**Kick-off: self-driving tank target for live-fire ranges**

Gunnery schools want a moving, full-size, three-dimensional tank instead of a flat board on rails, and nobody may be near it during firing. We need an unmanned battery tug that pulls a tank-shaped target on a trailer. Plan for 30 sets a year.

**Use**
- 40 km/h on level, firm ground in still air; 20 minutes at that speed per charge.
- Target hull at least 5 m long and 2.8 m wide; at least 2.6 m high overall, with turret and gun. Rounds pass through it, so the skin must be cheap and replaceable on the range.
- Carries 30 kg of heating and hit-scoring kit and feeds it 150 W at 12 V.
- Turns round within a 20 m circle.
- Stops within 50 m from full speed. Stop commands come by radio and by hand on the vehicle, over two independent channels.
- Batteries changed by one person without tools; no lift above 20 kg.

**Loads and surroundings**
- Rough tracks with 100 mm ruts; dust, mud and rain.
- At the hitch 3 kN and 1.5 kNm; 5 kN on a tug wheel; 2.5 g on the trailer. A 50 km/h side wind may come at the same time.

**Must fit**
- One 20-foot ISO container, dismantled: 5.87 m long inside.
- Two people assemble it on site in half a day with hand tools.
- Wheels the ranges already stock: 22 x 8-10 quad-bike wheels, four M10 x 1.25 studs on 110 mm.
- At most 700 kg ready to run, without the kit.

**Cost**
Aim for 45,000 euros a set, with no more than 15,000 euros of tooling for the whole product. Processes and suppliers are open.

**Design reasoning**

**What 40 km/h asks of the wheels**

A tank-shaped front of about 6.9 m² at a drag coefficient of 1 costs 0.6 × 11.1² × 6.9 = 510 N. I rate each driven wheel at 120 Nm. On a 280 mm radius two wheels give 857 N, which leaves 347 N for rolling, or 5.4 % of the weight of a 652 kg loaded train. The wheels turn at 380 rpm, so they deliver 9.5 kW, and the batteries about 11 kW. For starts and ruts I allow 250 Nm a wheel.

**Two wheels, and a drawbar to stand on**

A four-wheeled tug stands by itself, but needs two more hubs and suspensions, and scrubs its tyres when it turns by wheel speed. With two wheels there is no steering gear: their speed difference steers. The drawbar must then keep the tug level, so the hitch gets no pitch joint. At peak, 2 × 250 Nm over the 8.1 m to the trailer axle is only 62 N there.

The hitch turns ±77° in yaw. On full lock the tug's outer tyre runs on a radius of 8.1/sin 77° + 0.6 = 8.9 m, a circle of 17.8 m.

In that position the drawbar's roll axis lies nearly along the tug's axle, and a free roll joint would let the tug tip. A 24.5 mm hexagonal torsion bar, 900 mm free, runs inside the drawbar. It gives 3.7 kNm/rad and reaches about 700 MPa at the ±30° stops, hence hardened 42CrMo4, ground on its flats. I estimate 9° of pitch under full braking; the front frame touches the ground at about 14°. This is still to be tested.

**Gearing inside a 300 mm spine**

A motor in the wheel would sit in the mud, unsprung, and one of this 190 mm size gives 30 Nm at peak against the 250 wanted. I put both motors inside the hull and gear them down 10.1:1. One chain stage from 14 teeth would need a 142-tooth wheel, 718 mm across, in a hull 515 mm high. Two stages fit: a toothed belt, 22:71, at the fast end, where it runs dry, and a 10B chain, 14:44, where the pull is high.

- Motor: 120/(10.14 × 0.95) = 12.5 Nm at 3,850 rpm, 5.0 kW from a 5.5 kW unit. Peak is 26 Nm of its 30.
- Chain: 250 Nm on a 111 mm radius is 2.25 kN.
- Half shaft: 250 Nm of its 400.

Each drive is built on a plate on the bench. Spigots on five spacers line up its bearing bores with those in the hull wall.

**Ruts and hitch loads**

Double wishbones with one coil-over a side give 121 mm of wheel travel. A 5 kN blow acts 71 mm outside the outer pivots, which stand 144 mm apart, so the lower wishbone carries 5 × 71/144 = 2.5 kN. S355 ribs from floor to deck take this past the 5 mm wall.

The yaw collar turns on a hollow 50 mm kingpin in two taper rollers, back to back. With load centres about 58 mm apart, 1.5 kNm is 26 kN on each, against a static rating near 90 kN. The roll spigot, 50 mm outside and 30 inside, sees 140 MPa in bending and about twice that in its fillet; it is 42CrMo4. The drawbar is 80 x 4 tube in 6061-T6: 109 MPa at its bolt holes.

**A light tank that stays upright**

Side wind on about 11 m², at a drag coefficient of 1.2 and 1.65 m up, gives some 2.5 kNm of tipping moment. A 2 m track under a 250 kg trailer resists with 250 × 9.81 × 1.0 = 2.45 kNm, which leaves no margin. A 3.2 m track gives 3.9 kNm and still lies within the width of the flared skirts, though the wheels show below them. The axle stands just behind the centre of mass, so the uncoupled trailer rests on its parking stand.

The kit stands on a folded 4 mm aluminium tray, 400 x 600 mm, 0.4 m ahead of the axle. Two pairs of bars with four M10 bolts clamp it round spine and keel, which need no more holes. At 2.5 g kit and tray, 34 kg, pull with 0.83 kN; the bolts, at 5 kN each, hold 3 kN by friction at 0.15. Two 25 mm lashing straps of 2.5 kN, packed with the set, go through slots in the tray and over the kit.

At the axle bolts, 2.5 g and the side wind together would bring a keel with 6 mm of wall to between 102 and 116 MPa, against 110 beside a weld. With 8 mm, keel and spine have a second moment of 2.15 million mm⁴ there instead of 1.91, bolt holes taken off, and the stress falls to between 90 and 103 MPa. These bolts stand behind the axle and the kit ahead of it, so the kit adds no bending there.

The skin is 2 mm polypropylene sheet, 1.8 kg/m²; 6 mm plywood weighs twice that. Formed shells would each need a mould, which the tooling limit rules out. Flat sheets are laser cut, and folded hot over simple forms where they turn a corner. They lie on 25 mm aluminium rails and ribs across four welded bows of 30 mm tube. The gun is drain pipe.

**Made without dies**

At 30 a year the hull, boxes and covers are laser-cut steel with folds, welded or screwed. This asks for constant sheet thickness and straight bends. Laser-cut outside edges are deburred by hand before coating. The damper forks are welded with a 24.4 mm block bolted between their cheeks, as shrinkage would otherwise close them on the 24 mm eye; each is then tried with a gauge, and a tight one dressed, before coating. Frames are sawn tube, with bends only in bows and ribs. Shafts, hubs and caps are turned, with bearing seats that belong together cut in one holding where access allows. Motors, controllers, belts, chains, dampers, half shafts, bearings and wheels are bought.

**Energy, stopping and leads**

Four 51.2 V, 25 Ah packs hold 5.1 kWh: 28 minutes at 11 kW. One large pack would weigh 56 kg; each of the four weighs 14. They stand in boxes on the hull's side walls, under lids with rubber latches, and unplug by hand.

A spring-applied 16 Nm brake on each motor gives 162 Nm at the wheel, not counting the friction in the gearing, which helps. Two make 1,157 N, which stops 652 kg from 40 km/h in 35 m. Two relays in series, each with its own channel through radio and stop buttons, hold in the main contactor. When it opens, the motors lose torque and the brakes lose their supply.

The long supply leads pass through grommets in both bulkheads, above the belts. Leads to the head go up through the kingpin. Power and antenna cables for the trailer have a loop at each hitch joint, and the power cable has a pull-apart socket.

A filtered fan cools the closed hull.

**From bench to range**

The shop welds the hull, slides in the drives, adds trays and suspension, then roof, boxes, cables, hitch and head. On the range two people bolt on the axle frame, clamp on the kit's tray, pin the drawbar, bolt up the bows, add rails and barrel, and fit the panels with 256 screws and 93 rivets. A damaged panel comes off with a driver and a drill. Motor bolts are reached through plugged holes in the wall with a battery lifted out.

**Check against the brief**

The model that follows still lacks two things named below, the second contactor and the kit's lead. They hold up the release.

- Speed: 40 km/h isn't shown yet. On a firm earth track rolling takes about 5 % of the weight, so 830 of the 857 N are needed, on an estimated drag coefficient; both must be measured, and stronger motors chosen if they come out higher. Running time: the charge lasts 28 minutes against 20; whether the fan copes with the 1.5 kW lost between batteries and wheels is to be tested.
- Target: met; hull 5.75 m long and 3.1 m wide at the waist, 2.98 m high overall.
- Kit: the socket on the drawbar gives 16 A at 12 V, 192 W against 150. The lead from there to the tray, some 3.5 m, isn't in the model yet; its wire size must be worked out from the voltage drop. The kit's 30 kg is in the speed and stopping sums; carrying it is met by calculation, with a tray whose clamps hold 3 kN against 0.83 at 2.5 g.
- Turning circle: met, 17.8 m.
- Stopping: 35 m plus reaction time, for which the 50 m leave 1.3 s; to be tested on loose ground. Two stop channels: missed; they are separate as far as the relays, but both end in one contactor, whose mirror contact is read back. If that welds shut, the tug drives on, so each relay must get a contactor of its own, the two in series for motors and brakes alike. The front shelf has a free place and the holes for the second, but a phase lead and leads of the control board cross it; new runs for these, and for the contactor's own leads, have to be worked out.
- Batteries: met with the tug in line with its trailer, 14 kg each, no tools; in a turn the drawbar can stand over a rear one. The buyer has yet to say whether parking in line will do.
- Ruts: to be tested; the trailer is unsprung. Dust, mud and rain: to be tested.
- Hitch loads: spigot and drawbar hold a single blow by calculation, 280 MPa against a yield point of about 650, quenched and tempered, and 109 against 240. Fatigue at fillet and bolt holes has to be worked out; the whole hitch is to be tested. Wheel load: to be tested.
- 2.5 g with full side wind: not shown; 90 to 103 MPa in the keel at the axle bolts, against 110 beside a weld, is too close on estimated masses. The sum must be redone with weighed ones and with fatigue, and the spine's 4 mm wall thickened if it fails; to be tested.
- Container: the longest piece, the trailer spine with its plate, is 5.79 m. Stacking is to be tried.
- Half-day assembly: to be tested.
- Stock wheels: met, the hubs have four M10 x 1.25 studs on 110 mm.
- Mass: the budget is 558 kg, but my piece-by-piece estimate is 621. Both are under 700; to be weighed.
- Cost: not costed, neither the set nor its jigs and folding forms against the 15,000 euros; both must be priced before release. Die-free sheet and tube, bought drive parts and the flat-sheet skin serve it.

design.py (build123d, millimetres) builds the pieces and their assembly, and ends with product, the parts list, where each made piece names the folder of its shop programs. Its other words: bodies: what moves as one, the first standing still; joins: how the copies of a body hold; joints: a tree, each at 0 in the pose drawn; stops: copies that meet at the end of a range; loops: pins that close a linkage; couples: gears, screws, belts and cables; rolls: how it runs on the floor; springs: their two ends; cables: drawn only; order: each copy with the way it comes from, and how far; show: about six seconds of the product at work; along: threaded on before the wire is fixed; bends: pressed aside as the other moves; yearly: how many are made in a year; spec: the ratings, loads, sizes and flows of such a product; drives: what moves each axis; tools: tool points with their payload. Part 1 of 6:

FILE: design.py
"""Two-wheeled battery target tug with drawbar, trailer and full-size tank target. The tug drives toward -y."""
import math
from collections import namedtuple
from functools import cache

from build123d import *


# Rated loads, all estimated: 3 kN and 1.5 kNm at the hitch, 5 kN on a drive wheel, 2.5 g on the trailer, wind of 50 km/h.
# Screws in tapped holes go in with thread locker. Metal seams of spine, boxes, post and head, and the screws through
# their lids, are closed with a bead of sealant that isn't drawn

UP, DOWN, RIGHT, LEFT, BACK, FRONT = (0, 0, 1), (0, 0, -1), (1, 0, 0), (-1, 0, 0), (0, 1, 0), (0, -1, 0)
CUT = Mode.SUBTRACT
PRESS, SEAT, JOURNAL = 0.04, 0.02, 0.01  # interference on bushes, studs and plugs, in bearing seats (N7), and on ground journals (m5)
SLIDE, REGISTER = 0.02, 0.1  # play of outer rings in their caps (H7), and of pilots and spigots in milled holes
CLEAR = {3: 3.4, 4: 4.5, 5: 5.5, 6: 6.6, 8: 9, 10: 11, 12: 13.5}
Taper = namedtuple("Taper", "bore d width cone cup")  # a taper roller bearing: its width as assembled, and that of each ring


def sin(degrees):
    return math.sin(math.radians(degrees))


def cos(degrees):
    return math.cos(math.radians(degrees))


def tan(degrees):
    return math.tan(math.radians(degrees))


def polar(radius, degrees, centre=(0, 0)):
    return (centre[0] + radius * cos(degrees), centre[1] + radius * sin(degrees))


def circle_of(pitch_d, count, start=0, centre=(0, 0)):
    return [polar(pitch_d / 2, start + 360 * k / count, centre) for k in range(count)]


def row(count, pitch, middle=0):
    return [middle + (k - (count - 1) / 2) * pitch for k in range(count)]


def four(x, y, centre=(0, 0)):
    return [(centre[0] + a * x, centre[1] + b * y) for b in (1, -1) for a in (1, -1)]


# ---------------------------------------------------------------- spine
SKIN, PLATE, FOLD_R = 5, 4, 4  # the skin gives its M5 screws one diameter of thread
HALF, END, TOP, BELLY = 150, 500, 705, 190
INNER, INNER_END = HALF - SKIN, END - SKIN
CREASE, SLOPE = 115, 20
CHIN_Y, CHIN = 380, 17
EAVE_Z = TOP - (INNER_END - CREASE) * tan(SLOPE)
CHIN_Z = BELLY + (INNER_END - CHIN_Y) * tan(CHIN)
ROOF_GAP, GASKET, GASKET_SHEET = 0.3, 2, 2.5  # the gaskets are squeezed by a fifth
EYE_Y, EYE_TOP, EYE_W, EYE_HOLE, DOUBLER_T = -46, 756, 46, 22, 6
GUSSET = (70, 62)
DECK_T, DECK_HALF, BULKHEAD_T, BULKHEAD_H = 10, 106, 5, 66
CABLE_WAYS, CABLE_WAY_HOLE, CABLE_WAY_BORE = [(x, -BULKHEAD_H / 2) for x in row(2, 150)], 32, 25  # left and right in each bulkhead
LEDGE_T, LEDGE_W, LEDGE_RUN = 6, 18, (12, 335)
LEDGE_SCREW = (136, 25)
HATCH_T, HATCH_Z, HATCH = 5, 393.5, (126, 118, 138)  # half width, half height at the corners and at the middle
HATCH_SCREWS = four(109, 105) + [(117, 0), (-117, 0), (0, 129), (0, -129)]
LID_RUN, TOP_LID = 197, (127, 167, 188)
TOP_LID_SCREWS = four(117, 150) + [(117, 0), (-117, 0), (0, 175), (0, -175)]
BOARD_SCREWS = four(31, 84)
OPENING = 28
CORNER_X, CORNER_W, CORNER_PITCH, CORNER_Z, CORNER_RUN, CORNER_LEG = 112.5, 55, 31, (530, 551), 387, 44
CHIN_SCREWS, CHIN_LAP = row(4, 76), 38
DRAIN_HOLE = 12
SKID, SKID_Z, SKID_X = (72, 26, 10), 242, 291
SKID_SCREWS = four(27, 6.5) + [(0, 6.5)]

# ---------------------------------------------------------------- front frame
RAIL, RAIL_WALL, RAIL_X, RAIL_Z, RAIL_START = 30, 3, 111, 244, 11.5
RAIL_LENGTH = 440
RUNGS = (118, 425)
SOCKET_W, SOCKET_DEPTH, SOCKET_BACK, SOCKET_R, SOCKET_Z, SOCKET_PLAY = 46, 50, 6, 5.5, (-22, 11.5, 24), 0.4  # underside, cheeks, back
SOCKET_SCREWS = [(15, 18), (-15, 18), (0, 3), (0, -8)]
FRAME_PIN = dict(d=10, length=98, grip=47.1, neck=32, ring=50, clip=2)
FRAME_PIN_OUT, FRAME_PIN_HOLE = 30, 10.2

# ---------------------------------------------------------------- battery boxes
BOX_T, BOX_OUT, BOX_LENGTH, BOX_BOTTOM, BOX_LIP = 3, 345, 305, 225, 30
BOX_Y = END - BOX_LENGTH / 2
HINGE_X, HINGE_Z, HINGE_D, HINGE_LEAF, HINGE_LENGTH = 153.6, (546, 514), 7, 1.5, 290  # front boxes, rear boxes
LID_SLOPE, LID_SPAN, LID_OVER, LID_OPEN = 27, (4, 218), 2, 119
LID_SEAL, LID_SEAL_SHEET, LID_MAGNET = 6.7, 10, (132, 100)  # the foam is squeezed by a third
LID_TOP = -HINGE_D / 2
LID_RIVETS, HINGE_SCREWS, HINGE_SCREW_UP = [(20, y) for y in row(8, 37)], row(4, 76), 12
LATCH_RUN, LATCH_DROP = 128, 50
BOX_SCREWS, DRIVER_HOLE = [(y, z) for z in (275, 340, 465) for y in row(2, BOX_LENGTH - 36)], 8  # the middle row passes below the idler's foot
PACK_X, PACK_LENGTH, PACK_DROP, PACK_PAD, PAD_SQUEEZE, CRADLE_T = (174, 333), 266, 286, 10.5, 4.5, 25
PLUG_POCKET, HANDLE_X, HANDLE_D, HANDLE_WELL = 100, 262, 16, (60, 130, 55)
PLUG_X, PLUG_DROP, PLUG_H, GROMMET_DROP, GROMMET_HOLE = 200, 124, 30, 30, 28

# ---------------------------------------------------------------- wheels and suspension
TYRE_R, TYRE_W, WHEEL_X, TREAD_PITCHES, TREAD_DEPTH, BEAD_R = 280, 204, 485, 20, 11, 127
STUD_PCD, STUD_KNURL, HUB_PILOT, HUB_FACE, HUB_FLANGE, DRIVE_HEX = 110, 12, 60, 66, 10, 22
HUB_BEARING, HUB_SEAL_D, HUB_RIB = Taper(30, 62, 17.25, 16, 14), 40, (55, 7.5)  # ISO 355, 30206
HUB_SEAT, HUB_SHOULDER, CARRIER_D, CARRIER_PCD, CARRIER_PILOT = -11, -5, 116, 96, 70
HUB_STACK = HUB_SHOULDER + 2 * HUB_BEARING.width + HUB_RIB[1]
OUTPUT_Z, JOINT_X, ARM_RUN, PIVOT_X, PIVOT_RISE = 320, 196, 240, 174, 72
ARM_DROP = OUTPUT_Z - TYRE_R
ARM_LENGTH, ARM_ANGLE = math.hypot(ARM_RUN, ARM_DROP), math.degrees(math.atan2(ARM_DROP, ARM_RUN))
ARM_T, ARM_TUBE_D, ARM_TUBES = 10, 28, (150, 100)
PIVOT_HOLE, PIVOT_D, BUSH_D, BUSH_LENGTH, BUSH_FLANGE, PIVOT_PLAY, LUG_T = 12.2, 18, 20, 17, 1, 0.2, 6
PIVOT_GAPS = [length / 2 + BUSH_FLANGE + PIVOT_PLAY for length in ARM_TUBES]
PIVOT_BOLTS, PIVOT_THREAD, SLEEVE_PLAY = (190, 140), 30, 0.05
BUMP, DROOP = 17, 12  # 120 mm at the wheel
DAMPER_TOP, DAMPER_EYE, DAMPER_WIDTH, DAMPER_LUG_T, DAMPER_HOLE = (211, 692), (156, 27), 24, 5, 10.2
DAMPER_GAP = DAMPER_WIDTH + 0.4
BRACKET_TOP, BRACKET_OUT = 714, 229
SPRING_D, SPRING_WIRE, SPRING_COILS, SPRING_SEATS, SPRING_FREE = 59, 9, 10.5, (66, 32), 300
SPRING_PILOT, SPRING_PILOT_H, SPRING_COLLAR_H = SPRING_D - SPRING_WIRE - 0.5, 15, 36  # centres the spring on both seats


def damper_foot(swing=0):
    along = polar(DAMPER_EYE[0], -ARM_ANGLE - swing, (PIVOT_X, OUTPUT_Z + PIVOT_RISE))
    return polar(DAMPER_EYE[1], 90 - ARM_ANGLE - swing, along)


DAMPER_LENGTH, DAMPER_LONG, DAMPER_SHORT = (math.dist(DAMPER_TOP, damper_foot(swing)) for swing in (0, DROOP, -BUMP))
SPRING_FITTED = DAMPER_LENGTH - sum(SPRING_SEATS)


# ---------------------------------------------------------------- drives: 8M toothed belt, then ISO 606 chain
class Stage:
    """One stage of chain or, without a roller, of toothed belt: the large wheel at the origin, the pinion on +x."""

    def __init__(self, pitch, roller, inner, teeth, links, heading, gap):
        self.pitch, self.roller, self.inner, self.teeth, self.links, self.heading = pitch, roller, inner, teeth, links, heading
        self.radii = small, large = [pitch / (2 * sin(180 / n)) if roller else n * pitch / math.tau for n in teeth]
        self.centres = links * pitch / 4
        for _ in range(20):
            self.tilt = math.degrees(math.asin((large - small) / self.centres))
            self.span = self.centres * cos(self.tilt) / pitch
            self.wraps = teeth[0] * (180 - 2 * self.tilt) / 360, teeth[1] * (180 + 2 * self.tilt) / 360
            self.centres += (links - 2 * self.span - sum(self.wraps)) * pitch / 2
        self.first = (gap - heading - 90 + self.tilt) * teeth[1] / 360 % 1
        self.pinion_gap = heading - 90 + self.tilt + (self.first - self.wraps[1] - self.span) % 1 * 360 / teeth[0]

    def pin(self, link, inset=0):
        run, top, far = (self.first + link) % self.links, 90 - self.tilt, (self.centres, 0)
        small, large = (radius - inset for radius in self.radii)
        if run < self.wraps[1]:
            return polar(large, top + run * 360 / self.teeth[1])
        if (run := run - self.wraps[1]) < self.span:
            return polar(run * self.pitch, self.tilt, polar(large, -top))
        if (run := run - self.span) < self.wraps[0]:
            return polar(small, run * 360 / self.teeth[0] - top, far)
        return polar((run - self.wraps[0]) * self.pitch, 180 - self.tilt, polar(small, top, far))


FINAL = Stage(15.875, 10.16, 9.65, (14, 44), 58, 50, 0)
FIRST = Stage(8, None, 21, (22, 71), 108, -42, FINAL.pinion_gap)  # the belt bears about 15 kW at 3850 rpm, and runs dry
OUTPUT = (0, OUTPUT_Z)
LAYSHAFT = polar(FINAL.centres, FINAL.heading, OUTPUT)
MOTOR = polar(FIRST.centres, FIRST.heading, LAYSHAFT)
BELT_BACK, BELT_LAND, BELT_TOOTH, GROOVE_W = 1.8, 0.8, 1.9, 5  # from the pitch line: the back, the pulley's tips, and the middle of a tooth
PULLEY_W, PULLEY_RIM, PULLEY_HUB, PULLEY_SCREW = 24, 156, 25, 19
IDLER_BORE, IDLER_W, IDLER_FOOT, IDLER_FOOT_T, IDLER_SCREWS = 16, 18.3, 90, 8, [(0, y) for y in row(2, 34)]
IDLER_SET, IDLER_WAY = 35, FINAL.heading + FINAL.tilt - 90  # its slots take up 14 mm of chain, 1.5 %
IDLER_RUN = ((FINAL.first - FINAL.wraps[1]) % 1 + 7) * FINAL.pitch
IDLER = polar(IDLER_RUN, IDLER_WAY + 90, polar(sum(FINAL.radii), IDLER_WAY, OUTPUT))
DRIVE_X, DRIVE_T, FIRST_X, FINAL_X, FIRST_T, FINAL_T = 70, 6, 97, 124, 6, 8
SPACERS, SPACER_D, SPACER_SPIGOT = [(-60, 445), (-130, 250), (160, 235), (385, 410), (35, 560)], 18, (12, 4)
CAP_D, CAP_PCD, CAP_PILOT, CAP_REACH, CAP_FLANGE = 104, 90, 76, 14, 8
LAY_BEARING, OUTPUT_BEARING = (30, 62, 16), (35, 62, 14)
CAP_FLOOR, KEYWAY_DEPTH, HEX_PLAY = LAY_BEARING[2] - CAP_REACH + 2, 4, 0.05
OUTER_RING = HALF - CAP_REACH - 0.4  # each shaft floats by this much between the floors of its two caps
SHAFT_START, SHAFT_END = DRIVE_X + CAP_REACH - LAY_BEARING[2], OUTER_RING + LAY_BEARING[2]
WHEEL_FLANGE, WHEEL_PCD, WHEEL_PILOT, WHEEL_FLANGE_T = 84, 64, 44, 8
PINION_LENGTH, LAY_KEY = 28, (8, 7, 22)
MOTOR_D, MOTOR_LENGTH, MOTOR_SHAFT, MOTOR_PCD, MOTOR_SLOT = 190, 130, 22, 149, 8
MOTOR_BOLTS, ACCESS_HOLE = circle_of(MOTOR_PCD, 4, 45, MOTOR), 20  # with a pack lifted out, a key reaches each motor bolt through the wall
BRAKE_D, BRAKE_LENGTH, BRAKE_PCD, ENCODER_PCD = 130, 50, 112, 56  # 16 Nm is 170 at the wheel: it holds on 10 degrees, and stays under the 190 that a tyre grips on loose ground

# ---------------------------------------------------------------- electrics
TRAY_Y, TRAY_Z, TRAY_LIP, SHELF_X, SHELF_Y = 416, (245, 449), 48, (-138, 55), 215
TRAY_SCREWS = [(448, 290), (448, 400)]
CONTROLLER, CONTROLLER_Z = (190, 170, 56), 340
CONTROLLER_SCREWS = four(85, 70, (0, CONTROLLER_Z))
CONTROLLER_STUDS = {"plus": -56, "minus": -28, "U": 4, "V": 26, "W": 48}
CONTROLLER_STUD_Z, SIGNAL_PLUG, STUD_LENGTH, CONVERTER_H, COMPUTER_H, RADIO_PLUGS, ISOLATOR_STUDS = 28, (-45, 48), 14, 34, 42, row(4, 18), row(2, 30)
SHROUD_D = 18
SHELF_UNITS = {"plus": (-117, 315, 150), "minus": (-82, 315, 150), "fuse": (-42, 345, 100), "contactor": (-20, 250, 68)}  # x, y, screw pitch
ISOLATOR, ISOLATOR_HOLE, ISOLATOR_PITCH = (140, 560), 34, 48
FAN, FAN_AT, FAN_BORE, FAN_SCREWS, FILTER_T = (92, 38), (-138, 545), 88, four(41.25, 41.25), 6  # 92 mm fan
OUTLET_AT = (-138, 430)
BOARD, BOARD_T, BOARD_STAND = (80, 186), 1.6, 15
BOARD_PLUGS = dict(zip(("supply", "computer", "left drive", "coil", "right drive", "yaw encoder", "radio", "stop loop"), [(x, y) for y in row(2, 138) for x in row(4, 19)]))

# ---------------------------------------------------------------- hitch post and head
POST_FLANGE, POST_FLANGE_T, POST_PCD = 210, 10, 180
KINGPIN_FOOT, KINGPIN_FOOT_T, KINGPIN_PCD, KINGPIN_PILOT, KINGPIN_BORE, KINGPIN_TIP, KINGPIN_TIP_PCD = 100, 16, 78, 40, 24, 46, 35
YAW_BEARING, YAW_RIB, YAW_SEAL = Taper(50, 90, 21.75, 20, 17), (80, 18.5), (60, 90, 7)  # ISO 355, 30210
COLLAR_D, COLLAR_Z, COLLAR_H, COLLAR_LIP = 134, 733, 78, 8
YAW_STACK = COLLAR_LIP + 2 * YAW_BEARING.width + YAW_RIB[1]
POST_CAP_D, POST_CAP_Z, POST_CAP_H, POST_CAP_RECESS, YAW_RING_PCD = 150, 812, 19, 9, 108
YAW_RING, YAW_RING_T = (96, 120), 4.5
HEAD_Z, HEAD_BASE_T, HEAD, HEAD_Y, HEAD_WALL, HEAD_R = POST_CAP_Z + POST_CAP_H, 6, (174, 92, 43), 8, 4, 22
HEAD_BASE_SCREWS, HEAD_SCREWS = [(26, -46), (-26, -46), (20, 36), (-20, 36)], four(44, 36)
HEAD_HATCH, HEAD_HATCH_Z, HEAD_HATCH_SCREWS = (86, 30, 2), 22, four(35, 7)
ANTENNAS, ANTENNA_LENGTH = [(51, -56), (-51, -56)], 525
STOP_X, CAMERA, CAMERA_SCREWS, YAW_LEAD, LEAD_HOLE = 65, (78, 48, 48), [(25, 0), (-25, 0)], (48, 22), 8.5
HOOP_W, HOOP_H, HOOP_T, HOOP_BAR, HOOP_GAP, HOOP_GLAND, BAND_T, BAND_DEPTH = 90, 212, 10, 36, 5, (0, 20), 3, 45
YAW, YAW_RANGE, ROLL_RANGE = 6.3, 77, 30
NECK, NECK_WALL, NECK_START, NECK_LENGTH = 70, 4, 55, 690
NECK_PAD, NECK_PAD_AT, NECK_PAD_DROP, BUFFER_PLATE_T = (70, 40, 12), 136, 30, 4
NECK_Z = COLLAR_Z + COLLAR_H / 2
ROLL_FLANGE, ROLL_PCD, ROLL_PLATE_T, ROLL_PILOT, ROLL_D, ROLL_SEAT, ROLL_END, ROLL_STOP_R = 130, 110, 12, 60, 90, 44, 160, 37
ROLL_BUSHES, ROLL_FILLET = ((45, 50, 30, 58), (50, 55, 40, 63)), 3  # bore, outside, length, flange; 275 MPa in the fillet at 1.5 kNm
# In a tight turn the roll axis lies nearly along the tug's axle. A torsion bar in the drawbar (3.7 kNm/rad, 700 MPa at the stops)
# then holds the tug upright: on full lock the rated torque pitches it 6 degrees, the brakes 9, and its front frame is 14 off the ground.
TORSION_HEX, TORSION_FREE, TORSION_GRIP = 24.5, 900, 60  # ground after hardening

# ---------------------------------------------------------------- drawbar and trailer
DRAWBAR_D, DRAWBAR_WALL, DRAWBAR_DIP, DRAWBAR_RUN = 80, 4, 2.5, (180, 4430)
NOSE_TIP, NOSE_PLUG, NOSE_PLAY, NOSE_PIN = 50, 30, 0.8, 8
PLUG_BOLTS, PLUG_HOLE, SADDLE, SPIGOT_BORES, SPIGOT_STEP = (224, 289), 12.2, 8, (30, 44), 200
GUARD_W, GUARD_T, GUARD_TOP, GUARD_RUN, GNSS_AT = 156, 4, 172, (184, 324), 269
GUARD_HANDLE, GUARD_SOCKET, GNSS_SCREWS = [polar(32, a, (-30, 125)) for a in (145, -35)], (-100, 92), [(45, GNSS_AT), (-45, GNSS_AT)]
STRAPS, NECK_STRAPS, STRAP_EYE, COAX_EYE = (1500, 2300), (330, 500), 10, 12
TARGET_SOCKET = 3380
SLEEVE_D, SLEEVE_WALL, SLEEVE_START, SLEEVE_PINS, COUPLING_PIN_HOLE = 90, 4.5, 3500, (3590, 4200), 16.25
COUPLING_PIN = dict(d=16, length=118, grip=91.6, neck=16, ring=62, clip=3)
COUPLING, COUPLING_BOLTS, COUPLING_U = (160, 110, 15), four(62, 32), 5180
SPINE, SPINE_WALL, KEEL_WALL, KEEL_R = 80, 4, 8, 9
SPINE_Z = NECK_Z - (COUPLING_U - NECK_LENGTH) * tan(DRAWBAR_DIP)
# The axle stands 0.2 m behind the trailer's centre of mass; further back it would overload the drawbar, so its wheels show below the skirt.
# Its track holds the target down with 1.5 times the moment of the rated side wind.
AXLE, AXLE_WALL, AXLE_U, TRAILER_WHEEL, AXLE_END_T, AXLE_END_RECESS = 60, 4, 8100, 1600, 24, 8
BRACE, BRACE_WALL, BRACE_RUN, STRUT_DIP, OUTRIGGER_V = 40, 3, 1000, 6, 1400
KEEL_RUN, KEEL_BOLTS = (7000, 9250), (7150, 9200)  # keel and axle come off the spine for the container
STAND_U, STAND_X, STAND_D, STAND_T, STAND_GUIDE, STAND_BOLTS, STAND_TRAVEL = 5480, 85, 35, 6, 120, row(2, 80), 590
KIT_U, KIT_TRAY, KIT_SLOTS, KIT_BOLTS, KIT_CLAMP = 7700, (400, 600, 40), (185, 120), (47, 265), (130, 40, 10)  # the bolts pass beside spine and keel

# ---------------------------------------------------------------- target
PANEL, PANEL_R, PANEL_LAP, PANEL_GAP, RIVET_IN = 2, 6, 50, 12, 30
# The panels lie on rails and ribs, which are screwed across the outside of the welded frames
TUBE, TUBE_WALL, SILL_H, HOOP_R = 30, 2, 60, 120
RIB, RIB_WALL, RIB_R, STUB, STUB_RUN = 25, 1.5, 130, 20, (65, 135)
STAY_FOOT, STAY_LEAN, PLAN_BRACE_X, PLAN_BRACE_ANGLE = 85, 32, 1560, 25
CRUSH_D, CRUSH_WALL = 16, 2.5
SILL_Z = SPINE_Z + SPINE / 2
HULL_FRONT, HULL_BOTTOM, HULL_WAIST, HULL_TOP, HULL_HALF, SKIRT, GLACIS_TOP = 5232, 617, 1348, 2075, 1550, 15, 5870
BOWS = (5960, *[AXLE_U + (AXLE + TUBE) / 2 + 1410 * k for k in range(3)])
SPINE_END = BOWS[-1] + TUBE / 2
BOW_SEAM, SEAM_ROW, CORNER_ROW, SILL_ROW, WAIST_ROW = 510, row(6, 92, 1058), row(7, 92, 1012), row(39, 88), row(8, 420)
SKIRT_RAILS, DECK_RIBS, RAIL_ROW, GLACIS_ROW = (75, 660), (BOW_SEAM, 1310), row(16, 370, 8105), row(3, 380, 480)
SILL_BOLTS, CROSS_ROW, SIDE_ROW, SKIRT_ROW, FLANGE_ROW = row(2, 44), row(4, 660), (1500, 1880), row(3, 220, 370), row(5, 600)
TURRET_TOP, TURRET_HALF, TURRET_FRONT = 2975, (1400, 1130), (6200, 6800)
TURRET_REAR = BOWS[2] + TUBE / 2 + PANEL
TURRET_ROW, TURRET_RIB_ROW, TURRET_CORNER_ROW, TURRET_RAIL = [6510 + 425 * k for k in range(8)], row(3, 420, 540), row(4, 220, 480), 470
GUN_D, GUN_WALL, GUN_Z, GUN_RISE, GUN_RUN = 160, 3, 2540, 3, (-1720, 2050)
GUN_U = TURRET_FRONT[0] + (TURRET_FRONT[1] - TURRET_FRONT[0]) * (GUN_Z - HULL_TOP) / (TURRET_TOP - HULL_TOP)
YOKE_SPAN = 280
PILOT, PANEL_HOLE, RIVET_HOLE, SCREW_ACCESS = 3.6, 5.5, 5.2, 10


# ================================================================ sketching helpers
def at(origin, z=UP, x=None):
    return Location(Plane(origin, x_dir=x or (BACK if abs(z[0]) > 0.9 else RIGHT), z_dir=z))


def on(frames, spots, z=0, flip=False):
    """Copies at spots of each frame, z above it; flipped ones look the other way."""
    return [frame * Pos(x, y, z) * Rot(0, 180 * flip, 0) for frame in frames for x, y in spots]


def lifted(frames, z=0, flip=False):
    return on(frames, [(0, 0)], z, flip)


def outline(corners, plane=Plane.XY):
    """A face through corners (x, y) or (x, y, radius)."""
    runs, edges = [], []
    for before, corner, after in zip([corners[-1], *corners], corners, [*corners[1:], corners[0]]):
        here, radius = Vector(*corner[:2]), corner[2] if len(corner) > 2 else 0
        a, b = ((Vector(*other[:2]) - here).normalized() for other in (before, after))
        half = a.get_angle(b) / 2
        runs.append((here + a * (radius / tan(half)), here + b * (radius / tan(half))))
        if radius:
            edges.append(Edge.make_three_point_arc(runs[-1][0], here + (a + b).normalized() * (radius / sin(half) - radius), runs[-1][1]))
    edges += [Edge.make_line(a[1], b[0]) for a, b in zip(runs, runs[1:] + runs[:1]) if (a[1] - b[0]).length > 1e-6]
    return plane * Face(Wire.combine(edges)[0])


def rectangle(x0, x1, y0, y1, radius=0, plane=Plane.XY):
    return outline([(x0, y0, radius), (x1, y0, radius), (x1, y1, radius), (x0, y1, radius)], plane)


def mirrored(half):
    """The corners of an outline that is symmetric about x = 0, from its right half."""
    return half + [(-c[0], *c[1:]) for c in reversed(half) if c[0]]


def folded(path, thickness, radius, plane):
    """The section of a folded sheet: one face follows the path, and the sheet lies to its left."""
    points = [Vector(*p) for p in path]
    ways = [(b - a).normalized() for a, b in zip(points, points[1:])]
    near, far = [], []
    for point, a, b in zip(points, [ways[0], *ways], [*ways, ways[-1]]):
        shifted, turn = point + Vector(-a.Y - b.Y, a.X + b.X) * (thickness / (1 + a.dot(b))), a.cross(b).Z
        near.append((point.X, point.Y, radius + thickness * (turn > 0) if abs(turn) > 1e-9 else 0))
        far.append((shifted.X, shifted.Y, radius + thickness * (turn < 0) if abs(turn) > 1e-9 else 0))
    return outline(near + far[::-1], plane)


def stepped(start, outside, inside=(), edge=0.5):
    """The half section of a turned piece along z: steps (diameter, z where it ends), outer edges chamfered."""
    def wall(steps):
        starts = [start, *(end for _, end in steps)]
        return [Vector(d / 2, z) for (d, end), begin in zip(steps, starts) for z in (begin, end)]

    points, corners = wall(outside) + wall(inside or [(0, outside[-1][1])])[::-1], []
    for before, here, after in zip([points[-1], *points], points, [*points[1:], points[0]]):
        a, b = before - here, after - here
        broken = edge and here.X > 0 and b.cross(a).Z > 0 and min(a.length, b.length) > 4 * edge
        corners += [here + a.normalized() * edge, here + b.normalized() * edge] if broken else [here]
    return outline([(c.X, c.Y) for c in corners], Plane.XZ)


def holes(spots, d, plane=Plane.XY, depth=None):
    """Holes square to the plane, through all or to a depth on each side of it."""
    with Locations(plane), Locations(*spots):
        Hole(d / 2, depth)


def rod(d, z0, z1, spots=((0, 0),), plane=Plane.XY, mode=Mode.ADD):
    with Locations(plane), Locations(*[(x, y, (z0 + z1) / 2) for x, y in spots]):
        Cylinder(d / 2, z1 - z0, mode=mode)


def block(x0, x1, y0, y1, z0, z1, radius=0, mode=Mode.ADD):
    extrude(rectangle(x0, x1, y0, y1, radius, Plane.XY.offset(z0)), z1 - z0, UP, mode=mode)


def hexagon(across, z0, z1, mode=Mode.ADD):
    extrude(outline(circle_of(across / cos(30), 6), Plane.XY.offset(z0)), z1 - z0, UP, mode=mode)


def box_tube(width, height, wall, z0, z1, radius=0):
    """Square or rectangular tube along z."""
    block(-width / 2, width / 2, -height / 2, height / 2, z0, z1, radius or 1.5 * wall)
    block(wall - width / 2, width / 2 - wall, wall - height / 2, height / 2 - wall, z0, z1, 0.5 * wall, CUT)


def mitre(z, normal):
    """Cuts off all that lies beyond a plane through the axis at z."""
    split(bisect_by=Plane((0, 0, z), z_dir=normal), keep=Keep.BOTTOM)


@cache
def ring(bore, d, length, edge=0):
    with BuildPart() as piece:
        revolve(stepped(0, [(d, length)], [(bore, length)], edge))
    return piece.part


# ================================================================ standard parts
BUTTON = {4: (7.6, 2.2, 2.5), 5: (9.5, 2.75, 3), 6: (10.5, 3.3, 4), 8: (14, 4.4, 5), 10: (17.5, 5.5, 6)}  # head, height, key
SOCKET = {4: (7, 3), 5: (8.5, 4), 6: (10, 5), 8: (13, 6), 10: (16, 8)}  # head, key
HEXAGON = {10: (16, 6.4, 8.4, 3), 12: (18, 7.5, 10.8, 3.6), 20: (30, 12.5, 18, 6)}  # flats, head, nut, nylon collar


@cache
def button_screw(d, length):
    head, height, key = BUTTON[d]
    with BuildPart() as screw:
        revolve(outline([(0, -length), (d / 2, -length), (d / 2, 0), (head / 2, 0), (head / 2, 0.55 * height, 0.6 * height), (0.22 * head, height), (0, height)], Plane.XZ))
        hexagon(key, 0.45 * height, height, CUT)
    return screw.part


@cache
def flanged_screw(d, length):
    with BuildPart() as screw:
        add(button_screw(d, length))
        rod(2.2 * d, 0, 0.2 * d)
    return screw.part


@cache
def cap_screw(d, length):
    with BuildPart() as screw:
        revolve(stepped(-length, [(d, 0), (SOCKET[d][0], d)], edge=0.3))
        hexagon(SOCKET[d][1], 0.45 * d, d, CUT)
    return screw.part


@cache
def hex_bolt(d, length):
    with BuildPart() as bolt:
        rod(d, -length, 0)
        hexagon(HEXAGON[d][0], 0, HEXAGON[d][1])
    return bolt.part


@cache
def nut(d, nylon=True):
    across, _, height, collar = HEXAGON[d]
    with BuildPart() as piece:
        hexagon(across, 0, height)
        if nylon:
            rod(0.9 * across, height, height + collar)
        Hole(d / 2)
    return piece.part


@cache
def countersunk_screw():
    with BuildPart() as screw:
        revolve(outline([(0, -8), (1.5, -8), (1.5, -1.86), (3.36, 0), (0, 0)], Plane.XZ))
    return screw.part


@cache
def tapping_screw(length):
    with BuildPart() as screw:
        revolve(outline([(0, -length), (0.5, -length), (2.4, 3.8 - length), (2.4, 0), (4.55, 0), (4.55, 2.3), (3.05, 4), (0, 4)], Plane.XZ))
    return screw.part


@cache
def rivet(d, grip):
    r, head, height = d / 2, 0.875 * d, 0.6 * d
    with BuildPart() as piece:
        revolve(outline([(0, -grip - height), (0.85 * head, -grip - height, 0.9 * height), (head, -grip), (r, -grip), (r, 0), (head, 0), (0.85 * head, height, 0.9 * height), (0, height)], Plane.XZ))
    return piece.part


CLINCH = {5: (6.4, 8.7, 2), 6: (8.7, 11, 4)}  # hole, body, height


@cache
def clinch_nut(d):
    shank, body, height = CLINCH[d]
    with BuildPart() as piece:
        revolve(stepped(-0.9, [(shank, 0), (body, height)], [(d, height)], 0))
    return piece.part


@cache
def bearing_ring(size, outer):
    """One ring of a ball bearing (bore, outside, width); the balls go with the inner one, as a rib that runs in the outer one's groove."""
    bore, d, width = size
    race, seat = (bore + d) / 4 + 0.02 * outer, d / 2 if outer else bore / 2
    near, far = row(2, width / 2 + 0.04 * outer, width / 2)
    with BuildPart() as piece:
        revolve(outline([(seat, 0, 1), (race, 0), (race, near), (race + 3, near), (race + 3, far), (race, far), (race, width), (seat, width, 1)], Plane.XZ))
    return piece.part


@cache
def taper_ring(size, outer):
    """The cone with its rollers, its back on z = 0; or the cup, its back on z = the bearing's width."""
    seat, low, high = (size.d / 2, size.width - size.cup, size.width) if outer else (size.bore / 2, 0, size.cone)
    race = [((size.bore + size.d) / 4 + 4.5 - 5 * z / size.width + 0.02 * outer, z) for z in (low, high)]
    with BuildPart() as piece:
        revolve(outline([(seat, low, 1), *race, (seat, high, 1)], Plane.XZ))
    return piece.part


def cone_spacer(size, rib, d):
    """It lies between the cones of a pair that stands back to back, and is lapped at assembly to give the preload."""
    return ring(size.bore + 0.2, d, rib[1] + 2 * (size.width - size.cone), 0.3)


@cache
def lip_seal(bore, d, width):
    with BuildPart() as seal:
        revolve(outline([(d / 2 + 0.1, 0, 0.6), (d / 2 + 0.1, width, 0.6), (bore / 2 + 1, width), (bore / 2, 2), (bore / 2 + 1, 0.5), (bore / 2 + 2.5, width - 2), (d / 2 - 1.5, width - 2), (d / 2 - 1.5, 0)], Plane.XZ))
    return seal.part


@cache
def circlip(d, groove, thickness):
    with BuildPart() as clip:
        revolve(stepped(0, [(d, thickness)], [(groove, thickness)], 0), revolution_arc=335)
    return clip.part


@cache
def flanged_bush(bore, d, length, flange, flange_t, mouth=0):
    with BuildPart() as bush:
        revolve(outline([(bore / 2, flange_t - length), (d / 2, flange_t - length), (d / 2, 0), (flange / 2, 0), (flange / 2, flange_t), (bore / 2, flange_t, mouth)], Plane.XZ))
    return bush.part


@cache
def blanking_plug(hole, bore=0):
    """Rubber, for a hole in the skin; its flange bears on z = 0."""
    with BuildPart() as plug:
        revolve(stepped(-SKIN - 2, [(hole + 2, -SKIN), (hole + PRESS, 0), (hole + 6, 2)], [(bore, 2)] * bool(bore), 0))
    return plug.part


@cache
def hitch_pin(d, length, grip, neck, ring, clip):
    with BuildPart() as pin:
        revolve(stepped(-length, [(d - 0.2, 0), (1.6 * d, 4), (1.2 * d, neck + 7)], edge=0.8))
        holes([(0, neck)], 8, Plane.YZ)
        holes([(0, -grip)], clip + 0.2, Plane.YZ)
    return pin.part


@cache
def pin_ring(ring):
    with BuildPart() as piece:
        with Locations(Plane.XZ), Locations((0, ring / 2)):
            Torus(ring / 2, 2.2)
    return piece.part


@cache
def r_clip(d, wire):
    r = (d + wire) / 2 - 0.1
    with BuildPart() as clip:
        with BuildLine():
            FilletPolyline((-1.6 * d, 0), (2.4 * d, 0), (2.4 * d, r + 3), (1.1 * d, r + 3), (0.7 * d, r), (-1.1 * d, r), (-1.7 * d, r + 3), radius=3)
        with BuildSketch(Plane.YZ.offset(-1.6 * d)):
            Circle(wire / 2)
        sweep()
    return clip.part


# ================================================================ spine
def make_side_plate(hand):
    """Drawn in (y, z) as on the right side; the left one (hand -1) is turned end for end, and has the isolator and the air outlet in place of the fan."""
    eye, shoulder = hand * EYE_Y, -hand * (DAMPER_GAP / 2 + PLATE + 8)
    top = [(eye - hand * EYE_W / 2, TOP, 4), (eye - hand * EYE_W / 2, EYE_TOP, 18), (eye + hand * EYE_W / 2, EYE_TOP, 4), (eye + hand * EYE_W / 2, BRACKET_TOP + 4, 4), (-shoulder, BRACKET_TOP + 4, 4), (-shoulder, TOP, 4)]
    with BuildPart() as plate:
        extrude(outline([(-INNER_END, CHIN_Z, 5), (-INNER_END, EAVE_Z), (-CREASE, TOP, 8), *top[::hand], (CREASE, TOP, 8), (INNER_END, EAVE_Z), (INNER_END, CHIN_Z, 5), (CHIN_Y, BELLY, 8), (-CHIN_Y, BELLY, 8)]), SKIN, UP)
        holes([(eye, EYE_TOP - EYE_HOLE)], EYE_HOLE)
        holes([OUTPUT, LAYSHAFT], CAP_PILOT)
        holes(cap_screws(OUTPUT) + cap_screws(LAYSHAFT), 5)
        holes(SPACERS, SPACER_SPIGOT[0])
        holes(MOTOR_BOLTS, ACCESS_HOLE)
        with BuildSketch(), Locations(Pos(*IDLER) * Rot(0, 0, IDLER_WAY)), Locations(*[(x - IDLER_SET / 2, y) for x, y in IDLER_SCREWS]):
            SlotCenterToCenter(IDLER_SET, CLEAR[8])
        extrude(amount=SKIN, mode=CUT)
        holes([(end * y, z) for end in (1, -1) for y, z in TRAY_SCREWS], CLEAR[6])
        for middle, hinge in zip((-hand * BOX_Y, hand * BOX_Y), HINGE_Z):
            holes([(middle + y, z) for y, z in BOX_SCREWS], 5)
            holes([(middle + y, hinge + HINGE_SCREW_UP) for y in HINGE_SCREWS], 4)
            holes([(middle, hinge - GROMMET_DROP)], GROMMET_HOLE)
        if hand > 0:
            holes([FAN_AT], FAN_BORE)
            holes([(FAN_AT[0] + y, FAN_AT[1] + z) for y, z in FAN_SCREWS], CLEAR[4])
        else:
            holes([OUTLET_AT], FAN_BORE)
            holes([(OUTLET_AT[0] + y, OUTLET_AT[1] + z) for y, z in FAN_SCREWS], 4)
            holes([(-ISOLATOR[0], ISOLATOR[1])], ISOLATOR_HOLE)
            holes(circle_of(ISOLATOR_PITCH / cos(45), 4, 45, (-ISOLATOR[0], ISOLATOR[1])), CLEAR[5])
    return plate.part


def cap_screws(centre=(0, 0)):
    return circle_of(CAP_PCD, 4, 45, centre)


def make_right_side_plate():
    return make_side_plate(1)


def make_left_side_plate():
    return make_side_plate(-1)


def chin_plane(end, z=0):
    """The underside of the floor's sloping end, looking down and out; its origin is on the row of screws."""
    y, rise = polar((INNER_END - CHIN_Y) / cos(CHIN) - CHIN_LAP / 2 - 3, CHIN, (CHIN_Y, BELLY + z))
    return Plane((0, end * y, rise), RIGHT, (0, end * sin(CHIN), -cos(CHIN)))


def make_floor():
    """Closed, but for a one-way drain."""
    tip = polar((INNER_END - CHIN_Y) / cos(CHIN) - 4, CHIN, (CHIN_Y, 0))
    with BuildPart() as floor:
        extrude(folded(mirrored([(CHIN_Y, 0), tip])[2:] + [(CHIN_Y, 0), tip], SKIN, SKIN, Plane.YZ), INNER, RIGHT, both=True)
        for end in (1, -1):
            holes([(x, 0) for x in CHIN_SCREWS], 5, chin_plane(end, -BELLY), 10)
        Hole(DRAIN_HOLE / 2)
    return floor.part


def make_deck():
    with BuildPart() as deck:
        block(-INNER, INNER, -DECK_HALF, DECK_HALF, -DECK_T, 0)
        holes([(0, 0)], KINGPIN_FOOT)
        holes(circle_of(POST_PCD, 8), 10)
    return deck.part


def make_bulkhead():
    with BuildPart() as bulkhead:
        extrude(outline(mirrored([(INNER, -BULKHEAD_H), (INNER, -8), (INNER - 8, 0)])), BULKHEAD_T, UP)
        holes(CABLE_WAYS, CABLE_WAY_HOLE)
    return bulkhead.part


def make_bulkhead_grommet():
    """Four of them carry the long supply leads above the belts."""
    with BuildPart() as grommet:
        revolve(stepped(-BULKHEAD_T - 2.5, [(CABLE_WAY_HOLE + 3, -BULKHEAD_T), (CABLE_WAY_HOLE, 0), (CABLE_WAY_HOLE + 4, 2.5)], [(CABLE_WAY_BORE, 2.5)]))
    return grommet.part


def make_deck_gusset():
    """It backs a damper cheek from inside; origin in the corner of deck and wall."""
    run, drop = GUSSET
    with BuildPart() as gusset:
        extrude(outline([(-8, 0), (-run, 0), (-run, -8), (-8, -drop), (0, -drop), (0, -8)]), SKIN / 2, UP, both=True)
    return gusset.part


def make_ear_doubler():
    """It stiffens the lifting ear, which is also the yaw stop; origin in the eye."""
    half = EYE_W / 2 - 4
    with BuildPart() as doubler:
        extrude(outline(mirrored([(half, -76, 6), (half, EYE_HOLE - 3, 15)])), DOUBLER_T, UP)
        Hole(EYE_HOLE / 2)
    return doubler.part


def make_roof_ledge():
    with BuildPart() as ledge:
        block(-LEDGE_W / 2, LEDGE_W / 2, -LEDGE_RUN[1], -LEDGE_RUN[0], -LEDGE_T, 0)
        holes([(0, -LEDGE_SCREW[1])], 5)
    return ledge.part


def shield(size, inset=0, plane=Plane.XY):
    """The six-sided outline of the hatches."""
    width, corner, middle = (v - inset for v in size)
    return outline(mirrored([(0, -middle, 60), (width, -corner, 10), (width, corner, 10), (0, middle, 60)]), plane)


def slope_plane(end, z=0):
    """The roof's outer face; its origin is on the crease, and y runs uphill."""
    return Plane((0, end * CREASE, TOP + z), (-end, 0, 0), (0, end * sin(SLOPE), cos(SLOPE)))


CORNER_SCREWS = [side * CORNER_X + x for side in (1, -1) for x in row(2, CORNER_PITCH)]
ROOF_SCREWS = [(x, -CORNER_RUN) for x in CORNER_SCREWS] + [(side * (INNER - LEDGE_W / 2), -LEDGE_SCREW[1]) for side in (1, -1)]


def make_roof():
    tip = polar((INNER_END - CREASE) / cos(SLOPE) - ROOF_GAP, -SLOPE, (CREASE, 0))
    with BuildPart() as roof:
        extrude(folded(mirrored([tip, (CREASE, 0)]), SKIN, SKIN, Plane.YZ), INNER - ROOF_GAP, RIGHT, both=True)
        holes([(0, 0)], KINGPIN_FOOT)
        holes(circle_of(POST_PCD, 8), CLEAR[10])
        for end in (1, -1):
            slope = slope_plane(end, -TOP)
            lid = slope.shift_origin(slope.from_local_coords((0, -LID_RUN)))
            extrude(shield(TOP_LID, OPENING, lid), 10, slope.z_dir, both=True, mode=CUT)
            holes(TOP_LID_SCREWS, 5, lid, 10)
            holes(ROOF_SCREWS, CLEAR[5], slope, 10)
    return roof.part


def make_end_plate():
    """Nose and tail: outer face on y = 0, with a lip under the floor."""
    corner = (0, CHIN_Z + SKIN * tan(CHIN) - SKIN / cos(CHIN))
    with BuildPart() as plate:
        extrude(folded([(0, EAVE_Z), corner, polar(CHIN_LAP + 2, -CHIN, corner)], SKIN, SKIN, Plane.YZ), HALF, RIGHT, both=True)
        extrude(shield(HATCH, OPENING, Plane.XZ.shift_origin((0, 0, HATCH_Z))), SKIN, BACK, mode=CUT)
        holes([(x, HATCH_Z + z) for x, z in HATCH_SCREWS] + [(x, SKID_Z + z) for x, z in SKID_SCREWS], 5, Plane.XZ, SKIN)
        holes([(x, z) for x in CORNER_SCREWS for z in CORNER_Z], CLEAR[5], Plane.XZ, SKIN)
        holes([(side * RAIL_X + x, RAIL_Z + z) for side in (1, -1) for x, z in SOCKET_SCREWS], 5, Plane.XZ, SKIN)
        holes([(x, 0) for x in CHIN_SCREWS], CLEAR[5], Plane(Pos(0, END, 0) * chin_plane(-1).location), SKIN + 2)
    return plate.part


def make_corner_bracket():
    corner = (0, -SKIN / cos(SLOPE))
    slope = Plane(Pos(0, INNER_END, -EAVE_Z) * slope_plane(-1).location)
    with BuildPart() as bracket:
        extrude(folded([polar(CORNER_LEG, SLOPE, corner), corner, (0, corner[1] - CORNER_LEG)], SKIN, SKIN, Plane.YZ), CORNER_W / 2, RIGHT, both=True)
        holes([(x, z - EAVE_Z) for x in row(2, CORNER_PITCH) for z in CORNER_Z], 5, Plane.XZ, SKIN)
        holes([(x, -CORNER_RUN) for x in row(2, CORNER_PITCH)], 5, slope, 2 * SKIN)
    return bracket.part


def cover(size, thickness, screws, opening=False):
    with BuildPart() as piece:
        extrude(shield(size), thickness, UP)
        holes(screws, CLEAR[5])
        if opening:
            extrude(shield(size, OPENING), thickness, UP, mode=CUT)
    return piece.part


def make_end_hatch():
    return cover(HATCH, HATCH_T, HATCH_SCREWS)


def make_end_hatch_gasket():
    return cover(HATCH, GASKET_SHEET, HATCH_SCREWS, opening=True)


def make_top_lid():
    with BuildPart() as lid:
        add(cover(TOP_LID, PLATE, TOP_LID_SCREWS))
        holes(BOARD_SCREWS, CLEAR[4])
    return lid.part


def make_top_lid_gasket():
    return cover(TOP_LID, GASKET_SHEET, TOP_LID_SCREWS, opening=True)


def make_skid_block():
    with BuildPart() as skid:
        block(-SKID[0] / 2, SKID[0] / 2, -SKID[1] / 2, SKID[1] / 2, 0, SKID[2], 5)
        holes(SKID_SCREWS, CLEAR[5])
    return skid.part


# ================================================================ front frame
def make_frame_socket():
    """Back on z = 0; the rail lies on its floor, and the pin holds the rail's tail down."""
    bottom, cheeks, back = SOCKET_Z
    slot = (RAIL + SOCKET_PLAY) / 2
    with BuildPart() as socket:
        block(-SOCKET_W / 2, SOCKET_W / 2, bottom, back, 0, SOCKET_BACK)
        block(-SOCKET_W / 2, SOCKET_W / 2, bottom, cheeks, SOCKET_BACK, SOCKET_DEPTH)
        extrude(rectangle(-slot, slot, SOCKET_BACK, 2 * SOCKET_DEPTH, SOCKET_R, Plane.XZ.offset(RAIL / 2)), cheeks + RAIL / 2, BACK, mode=CUT)
        holes(SOCKET_SCREWS, CLEAR[5])
        holes([(0, FRAME_PIN_OUT)], FRAME_PIN_HOLE, Plane.YZ)
    return socket.part


def make_frame_rail():
    with BuildPart() as rail:
        box_tube(RAIL, RAIL, RAIL_WALL, RAIL_START, RAIL_START + RAIL_LENGTH)
        holes([(0, FRAME_PIN_OUT)], FRAME_PIN_HOLE, Plane.YZ)
    return rail.part


def make_frame_rung():
    with BuildPart() as rung:
        box_tube(RAIL, RAIL, RAIL_WALL, RAIL / 2 - RAIL_X, RAIL_X - RAIL / 2)
    return rung.part


def make_rail_plug():
    with BuildPart() as plug:
        block(-RAIL / 2, RAIL / 2, -RAIL / 2, RAIL / 2, 0, 4, 3)
        box_tube(RAIL - 2 * RAIL_WALL + PRESS, RAIL - 2 * RAIL_WALL + PRESS, 1.5, -14, 0)
    return plug.part


# ================================================================ battery boxes: origin on the hinge line, x outward
WALL_X, OUT_X = HALF - HINGE_X, BOX_OUT - HINGE_X
LID_PLANE = Plane((0, 0, 0), (cos(LID_SLOPE), 0, -sin(LID_SLOPE)), (sin(LID_SLOPE), 0, cos(LID_SLOPE)))
LID_UNDER = LID_TOP - BOX_T
LATCH_AT = LID_PLANE.from_local_coords((LATCH_RUN, 0, -LATCH_DROP))


def under_lid(x, depth):
    """Height of a line that runs a depth below the lid."""
    return (LID_UNDER - depth) / cos(LID_SLOPE) - x * tan(LID_SLOPE)

def battery_box(hinge, skid_end=0):
    y, bend, bottom = BOX_LENGTH / 2, 2 * BOX_T + 1, BOX_BOTTOM - hinge
    inner, outer = WALL_X + bend, OUT_X - bend
    rim = [(WALL_X, -22), (inner, -22), (inner, under_lid(inner, LID_SEAL)), (outer, under_lid(outer, LID_SEAL)), (outer, under_lid(OUT_X, LID_SEAL)), (OUT_X, under_lid(OUT_X, LID_SEAL))]
    with BuildPart() as box:
        extrude(folded([(WALL_X, BOX_LIP - y), (WALL_X, -y), (OUT_X, -y), (OUT_X, y), (WALL_X, y), (WALL_X, y - BOX_LIP)], BOX_T, BOX_T + 1, Plane.XY), -bottom, DOWN)
        extrude(outline(rim + [(OUT_X, 1), (WALL_X, 1)], Plane.XZ), BOX_LENGTH, BACK, both=True, mode=CUT)
        holes([(along, z - hinge) for along, z in BOX_SCREWS], CLEAR[5], Plane.YZ, 10)
        holes([(along, z - hinge) for along, z in BOX_SCREWS[:4]], DRIVER_HOLE, Plane.YZ.offset(OUT_X), 10)
        holes([(LATCH_AT.X, LATCH_AT.Z)], CLINCH[5][0], Plane.XZ)
        if skid_end:
            holes([(SKID_X - HINGE_X + x, SKID_Z - hinge + z) for x, z in SKID_SCREWS], CLINCH[5][0], Plane.XZ.offset(-skid_end * y), 10)
    return box.part


def make_right_front_box():
    return battery_box(HINGE_Z[0], -1)


def make_left_front_box():
    return battery_box(HINGE_Z[0], 1)


def make_rear_box():
    return battery_box(HINGE_Z[1])


def box_inside(gap=0):
    y = BOX_LENGTH / 2 - BOX_T - gap
    return WALL_X + BOX_T + gap, OUT_X - BOX_T - gap, -y, y


def make_box_floor():
    with BuildPart() as floor:
        block(*box_inside(), -BOX_T, 0, BOX_T + 1)
        block(WALL_X, 0, BOX_LIP + 0.5 - BOX_LENGTH / 2, BOX_LENGTH / 2 - BOX_LIP - 0.5, -BOX_T, 0)
        holes([(OUT_X - 20, y) for y in row(2, 200)], 8)  # drains
    return floor.part


def make_box_lid():
    y, (near, far) = BOX_LENGTH / 2, LID_SPAN
    with BuildPart() as lid:
        block(near, far, -y - LID_OVER, y + LID_OVER, LID_UNDER, LID_TOP, 3)
        block(LATCH_RUN - 15, LATCH_RUN + 15, -y - 14, y + 14, LID_UNDER, LID_TOP, 3)
        for end in (1, -1):
            block(LATCH_RUN - 6.5, LATCH_RUN + 6.5, *sorted((end * y, end * (y + 20))), LID_UNDER, LID_TOP, mode=CUT)
        holes(LID_RIVETS, 4.1)
    return lid.part


def make_lid_seal():
    """A rain seal on three sides; what passes the hinge runs out of the drains."""
    y = BOX_LENGTH / 2
    with BuildPart() as seal:
        block(LID_SPAN[0] + 4, LID_SPAN[1], -y, y, -LID_SEAL_SHEET, 0, 3)
        block(-10, LID_SPAN[1] - 18, 14 - y, y - 14, -LID_SEAL_SHEET, 0, 5, CUT)
    return seal.part


def hinge_leaf(moving):
    """A leaf of the piano hinge; the fixed one holds the wire."""
    knuckles = row(15, HINGE_LENGTH / 15)
    reach = HINGE_LENGTH / 30
    with BuildPart() as leaf:
        if moving:
            block(0, 30, -HINGE_LENGTH / 2, HINGE_LENGTH / 2, LID_TOP, LID_TOP + HINGE_LEAF)
            holes(LID_RIVETS, 4.1)
        else:
            block(WALL_X, WALL_X + HINGE_LEAF, -HINGE_LENGTH / 2, HINGE_LENGTH / 2, 0, HINGE_SCREW_UP + 7)
            holes([(y, HINGE_SCREW_UP) for y in HINGE_SCREWS], CLEAR[4], Plane.YZ)
        rod(HINGE_D, -HINGE_LENGTH / 2, HINGE_LENGTH / 2, plane=Plane.XZ)
        for y in knuckles[not moving::2]:
            rod(HINGE_D + 1, y - reach - 0.1, y + reach + 0.1, plane=Plane.XZ, mode=CUT)
        rod(3 + 0.1 * moving, -HINGE_LENGTH / 2, HINGE_LENGTH / 2, plane=Plane.XZ, mode=CUT if moving else Mode.ADD)
    return leaf.part


def make_lid_latch():
    """Rubber T latch, stretched along y from its screw to the lid's fork."""
    seat = LATCH_DROP + LID_TOP - 0.4
    with BuildPart() as latch:
        extrude(outline(mirrored([(6, 0), (6, seat), (13, seat), (13, seat + 9, 4)])), 10, UP)
        rod(18, 0, 10)
        Hole(2.6)
    return latch.part


def pack_span():
    return PACK_X[0] - HINGE_X, PACK_X[1] - HINGE_X, -PACK_LENGTH / 2, PACK_LENGTH / 2


def make_battery_pack():
    """It is lifted by a handle that lies in a well over its centre of mass."""
    near, far, *_ = pack_span()
    plug, handle, (wide, long, deep) = PLUG_X - HINGE_X, HANDLE_X - HINGE_X, HANDLE_WELL
    top = under_lid(handle, PACK_PAD)
    with BuildPart() as pack:
        extrude(outline([(near, -PACK_DROP, 5), (far, -PACK_DROP, 5), (far, under_lid(far, PACK_PAD), 8), (near, under_lid(near, PACK_PAD), 8)], Plane.XZ), PACK_LENGTH / 2, BACK, both=True)
        block(near - 10, plug + 24, -PLUG_POCKET / 2, PLUG_POCKET / 2, -PLUG_DROP, 0, 6, CUT)
        block(plug - 8, plug + 8, -20, 20, -PLUG_DROP - 15, 0, 2, CUT)
        block(handle - wide / 2, handle + wide / 2, -long / 2, long / 2, top - deep, 0, 10, CUT)
        rod(HANDLE_D, -long / 2 - 2, long / 2 + 2, [(handle, top - 12)], Plane.XZ)
    return pack.part


def make_battery_plug():
    """Unplugged, it hangs in the gap between pack and wall while the pack is lifted out."""
    with BuildPart() as plug:
        block(-8, 8, -20 - PRESS, 20 + PRESS, -15, 0, 2)
        block(-10.25, 10.25, -23.2, 23.2, 0, PLUG_H, 3)
    return plug.part


def make_pack_cradle():
    """It is open toward the wall, where the motor bolts are reached."""
    with BuildPart() as cradle:
        block(*box_inside(1), 0, CRADLE_T, 6)
        block(*pack_span(), 0, CRADLE_T, mode=CUT)
        block(WALL_X, OUT_X / 2, *row(2, PACK_LENGTH - 50), 0, CRADLE_T, mode=CUT)
    return cradle.part


def make_pack_pad():
    with BuildPart() as pad:
        block(165, 195, -80, 80, -PACK_PAD - PAD_SQUEEZE, 0, 5)
    return pad.part


def make_grommet():
    with BuildPart() as grommet:
        revolve(stepped(-SKIN - 2.5, [(GROMMET_HOLE + 3, -SKIN), (GROMMET_HOLE, 0), (GROMMET_HOLE + 4, 2.5)], [(18, 2.5)]))
    return grommet.part


# ================================================================ suspension
def make_pivot_bracket():
    """A rib from floor to deck, so that the thin wall doesn't take the wishbones' loads."""
    out, foot, top = PIVOT_X - HALF, BELLY + 2 - OUTPUT_Z, TOP - SKIN - DECK_T - OUTPUT_Z
    with BuildPart() as bracket:
        extrude(outline([(0, foot), (12, foot, 4), (out + 17, -PIVOT_RISE - 17, 20), (out + 17, PIVOT_RISE + 60, 60), (12, top, 4), (0, top)]), LUG_T / 2, UP, both=True)
        holes([(out, PIVOT_RISE), (out, -PIVOT_RISE)], PIVOT_HOLE)
    return bracket.part


def make_damper_cheek():
    """Origin on the damper's upper eye."""
    wall, out, top = HALF - DAMPER_TOP[0], BRACKET_OUT - DAMPER_TOP[0], BRACKET_TOP - PLATE - DAMPER_TOP[1]
    with BuildPart() as cheek:
        extrude(outline([(wall, -46), (out, -10, 6), (out, top), (wall, top)]), PLATE / 2, UP, both=True)
        Hole(DAMPER_HOLE / 2)
    return cheek.part


def make_damper_bridge():
    y = DAMPER_GAP / 2 + PLATE
    with BuildPart() as bridge:
        extrude(outline([(HALF, -y), (BRACKET_OUT, -y, 2), (BRACKET_OUT, y, 2), (HALF, y)]), PLATE, DOWN)
    return bridge.part


def make_wishbone_plate():
    r, (wide, narrow) = ARM_TUBE_D / 2, (length / 2 - 8 for length in ARM_TUBES)
    with BuildPart() as plate:
        extrude(outline([(r, -wide), (r + 20, -wide, 20), (ARM_LENGTH - r, -narrow), (ARM_LENGTH - r, narrow), (r + 20, wide, 20), (r, wide)]), ARM_T / 2, UP, both=True)
        extrude(outline([(36, -32, 10), (95, -18, 10), (95, 18, 10), (36, 32, 10)]), ARM_T, UP, both=True, mode=CUT)
    return plate.part


def pivot_tube(length):
    with BuildPart() as tube:
        revolve(stepped(-length / 2, [(ARM_TUBE_D, length / 2)], [(BUSH_D, length / 2)]))
    return tube.part


def make_inner_pivot_tube():
    return pivot_tube(ARM_TUBES[0])


def make_outer_pivot_tube():
    return pivot_tube(ARM_TUBES[1])
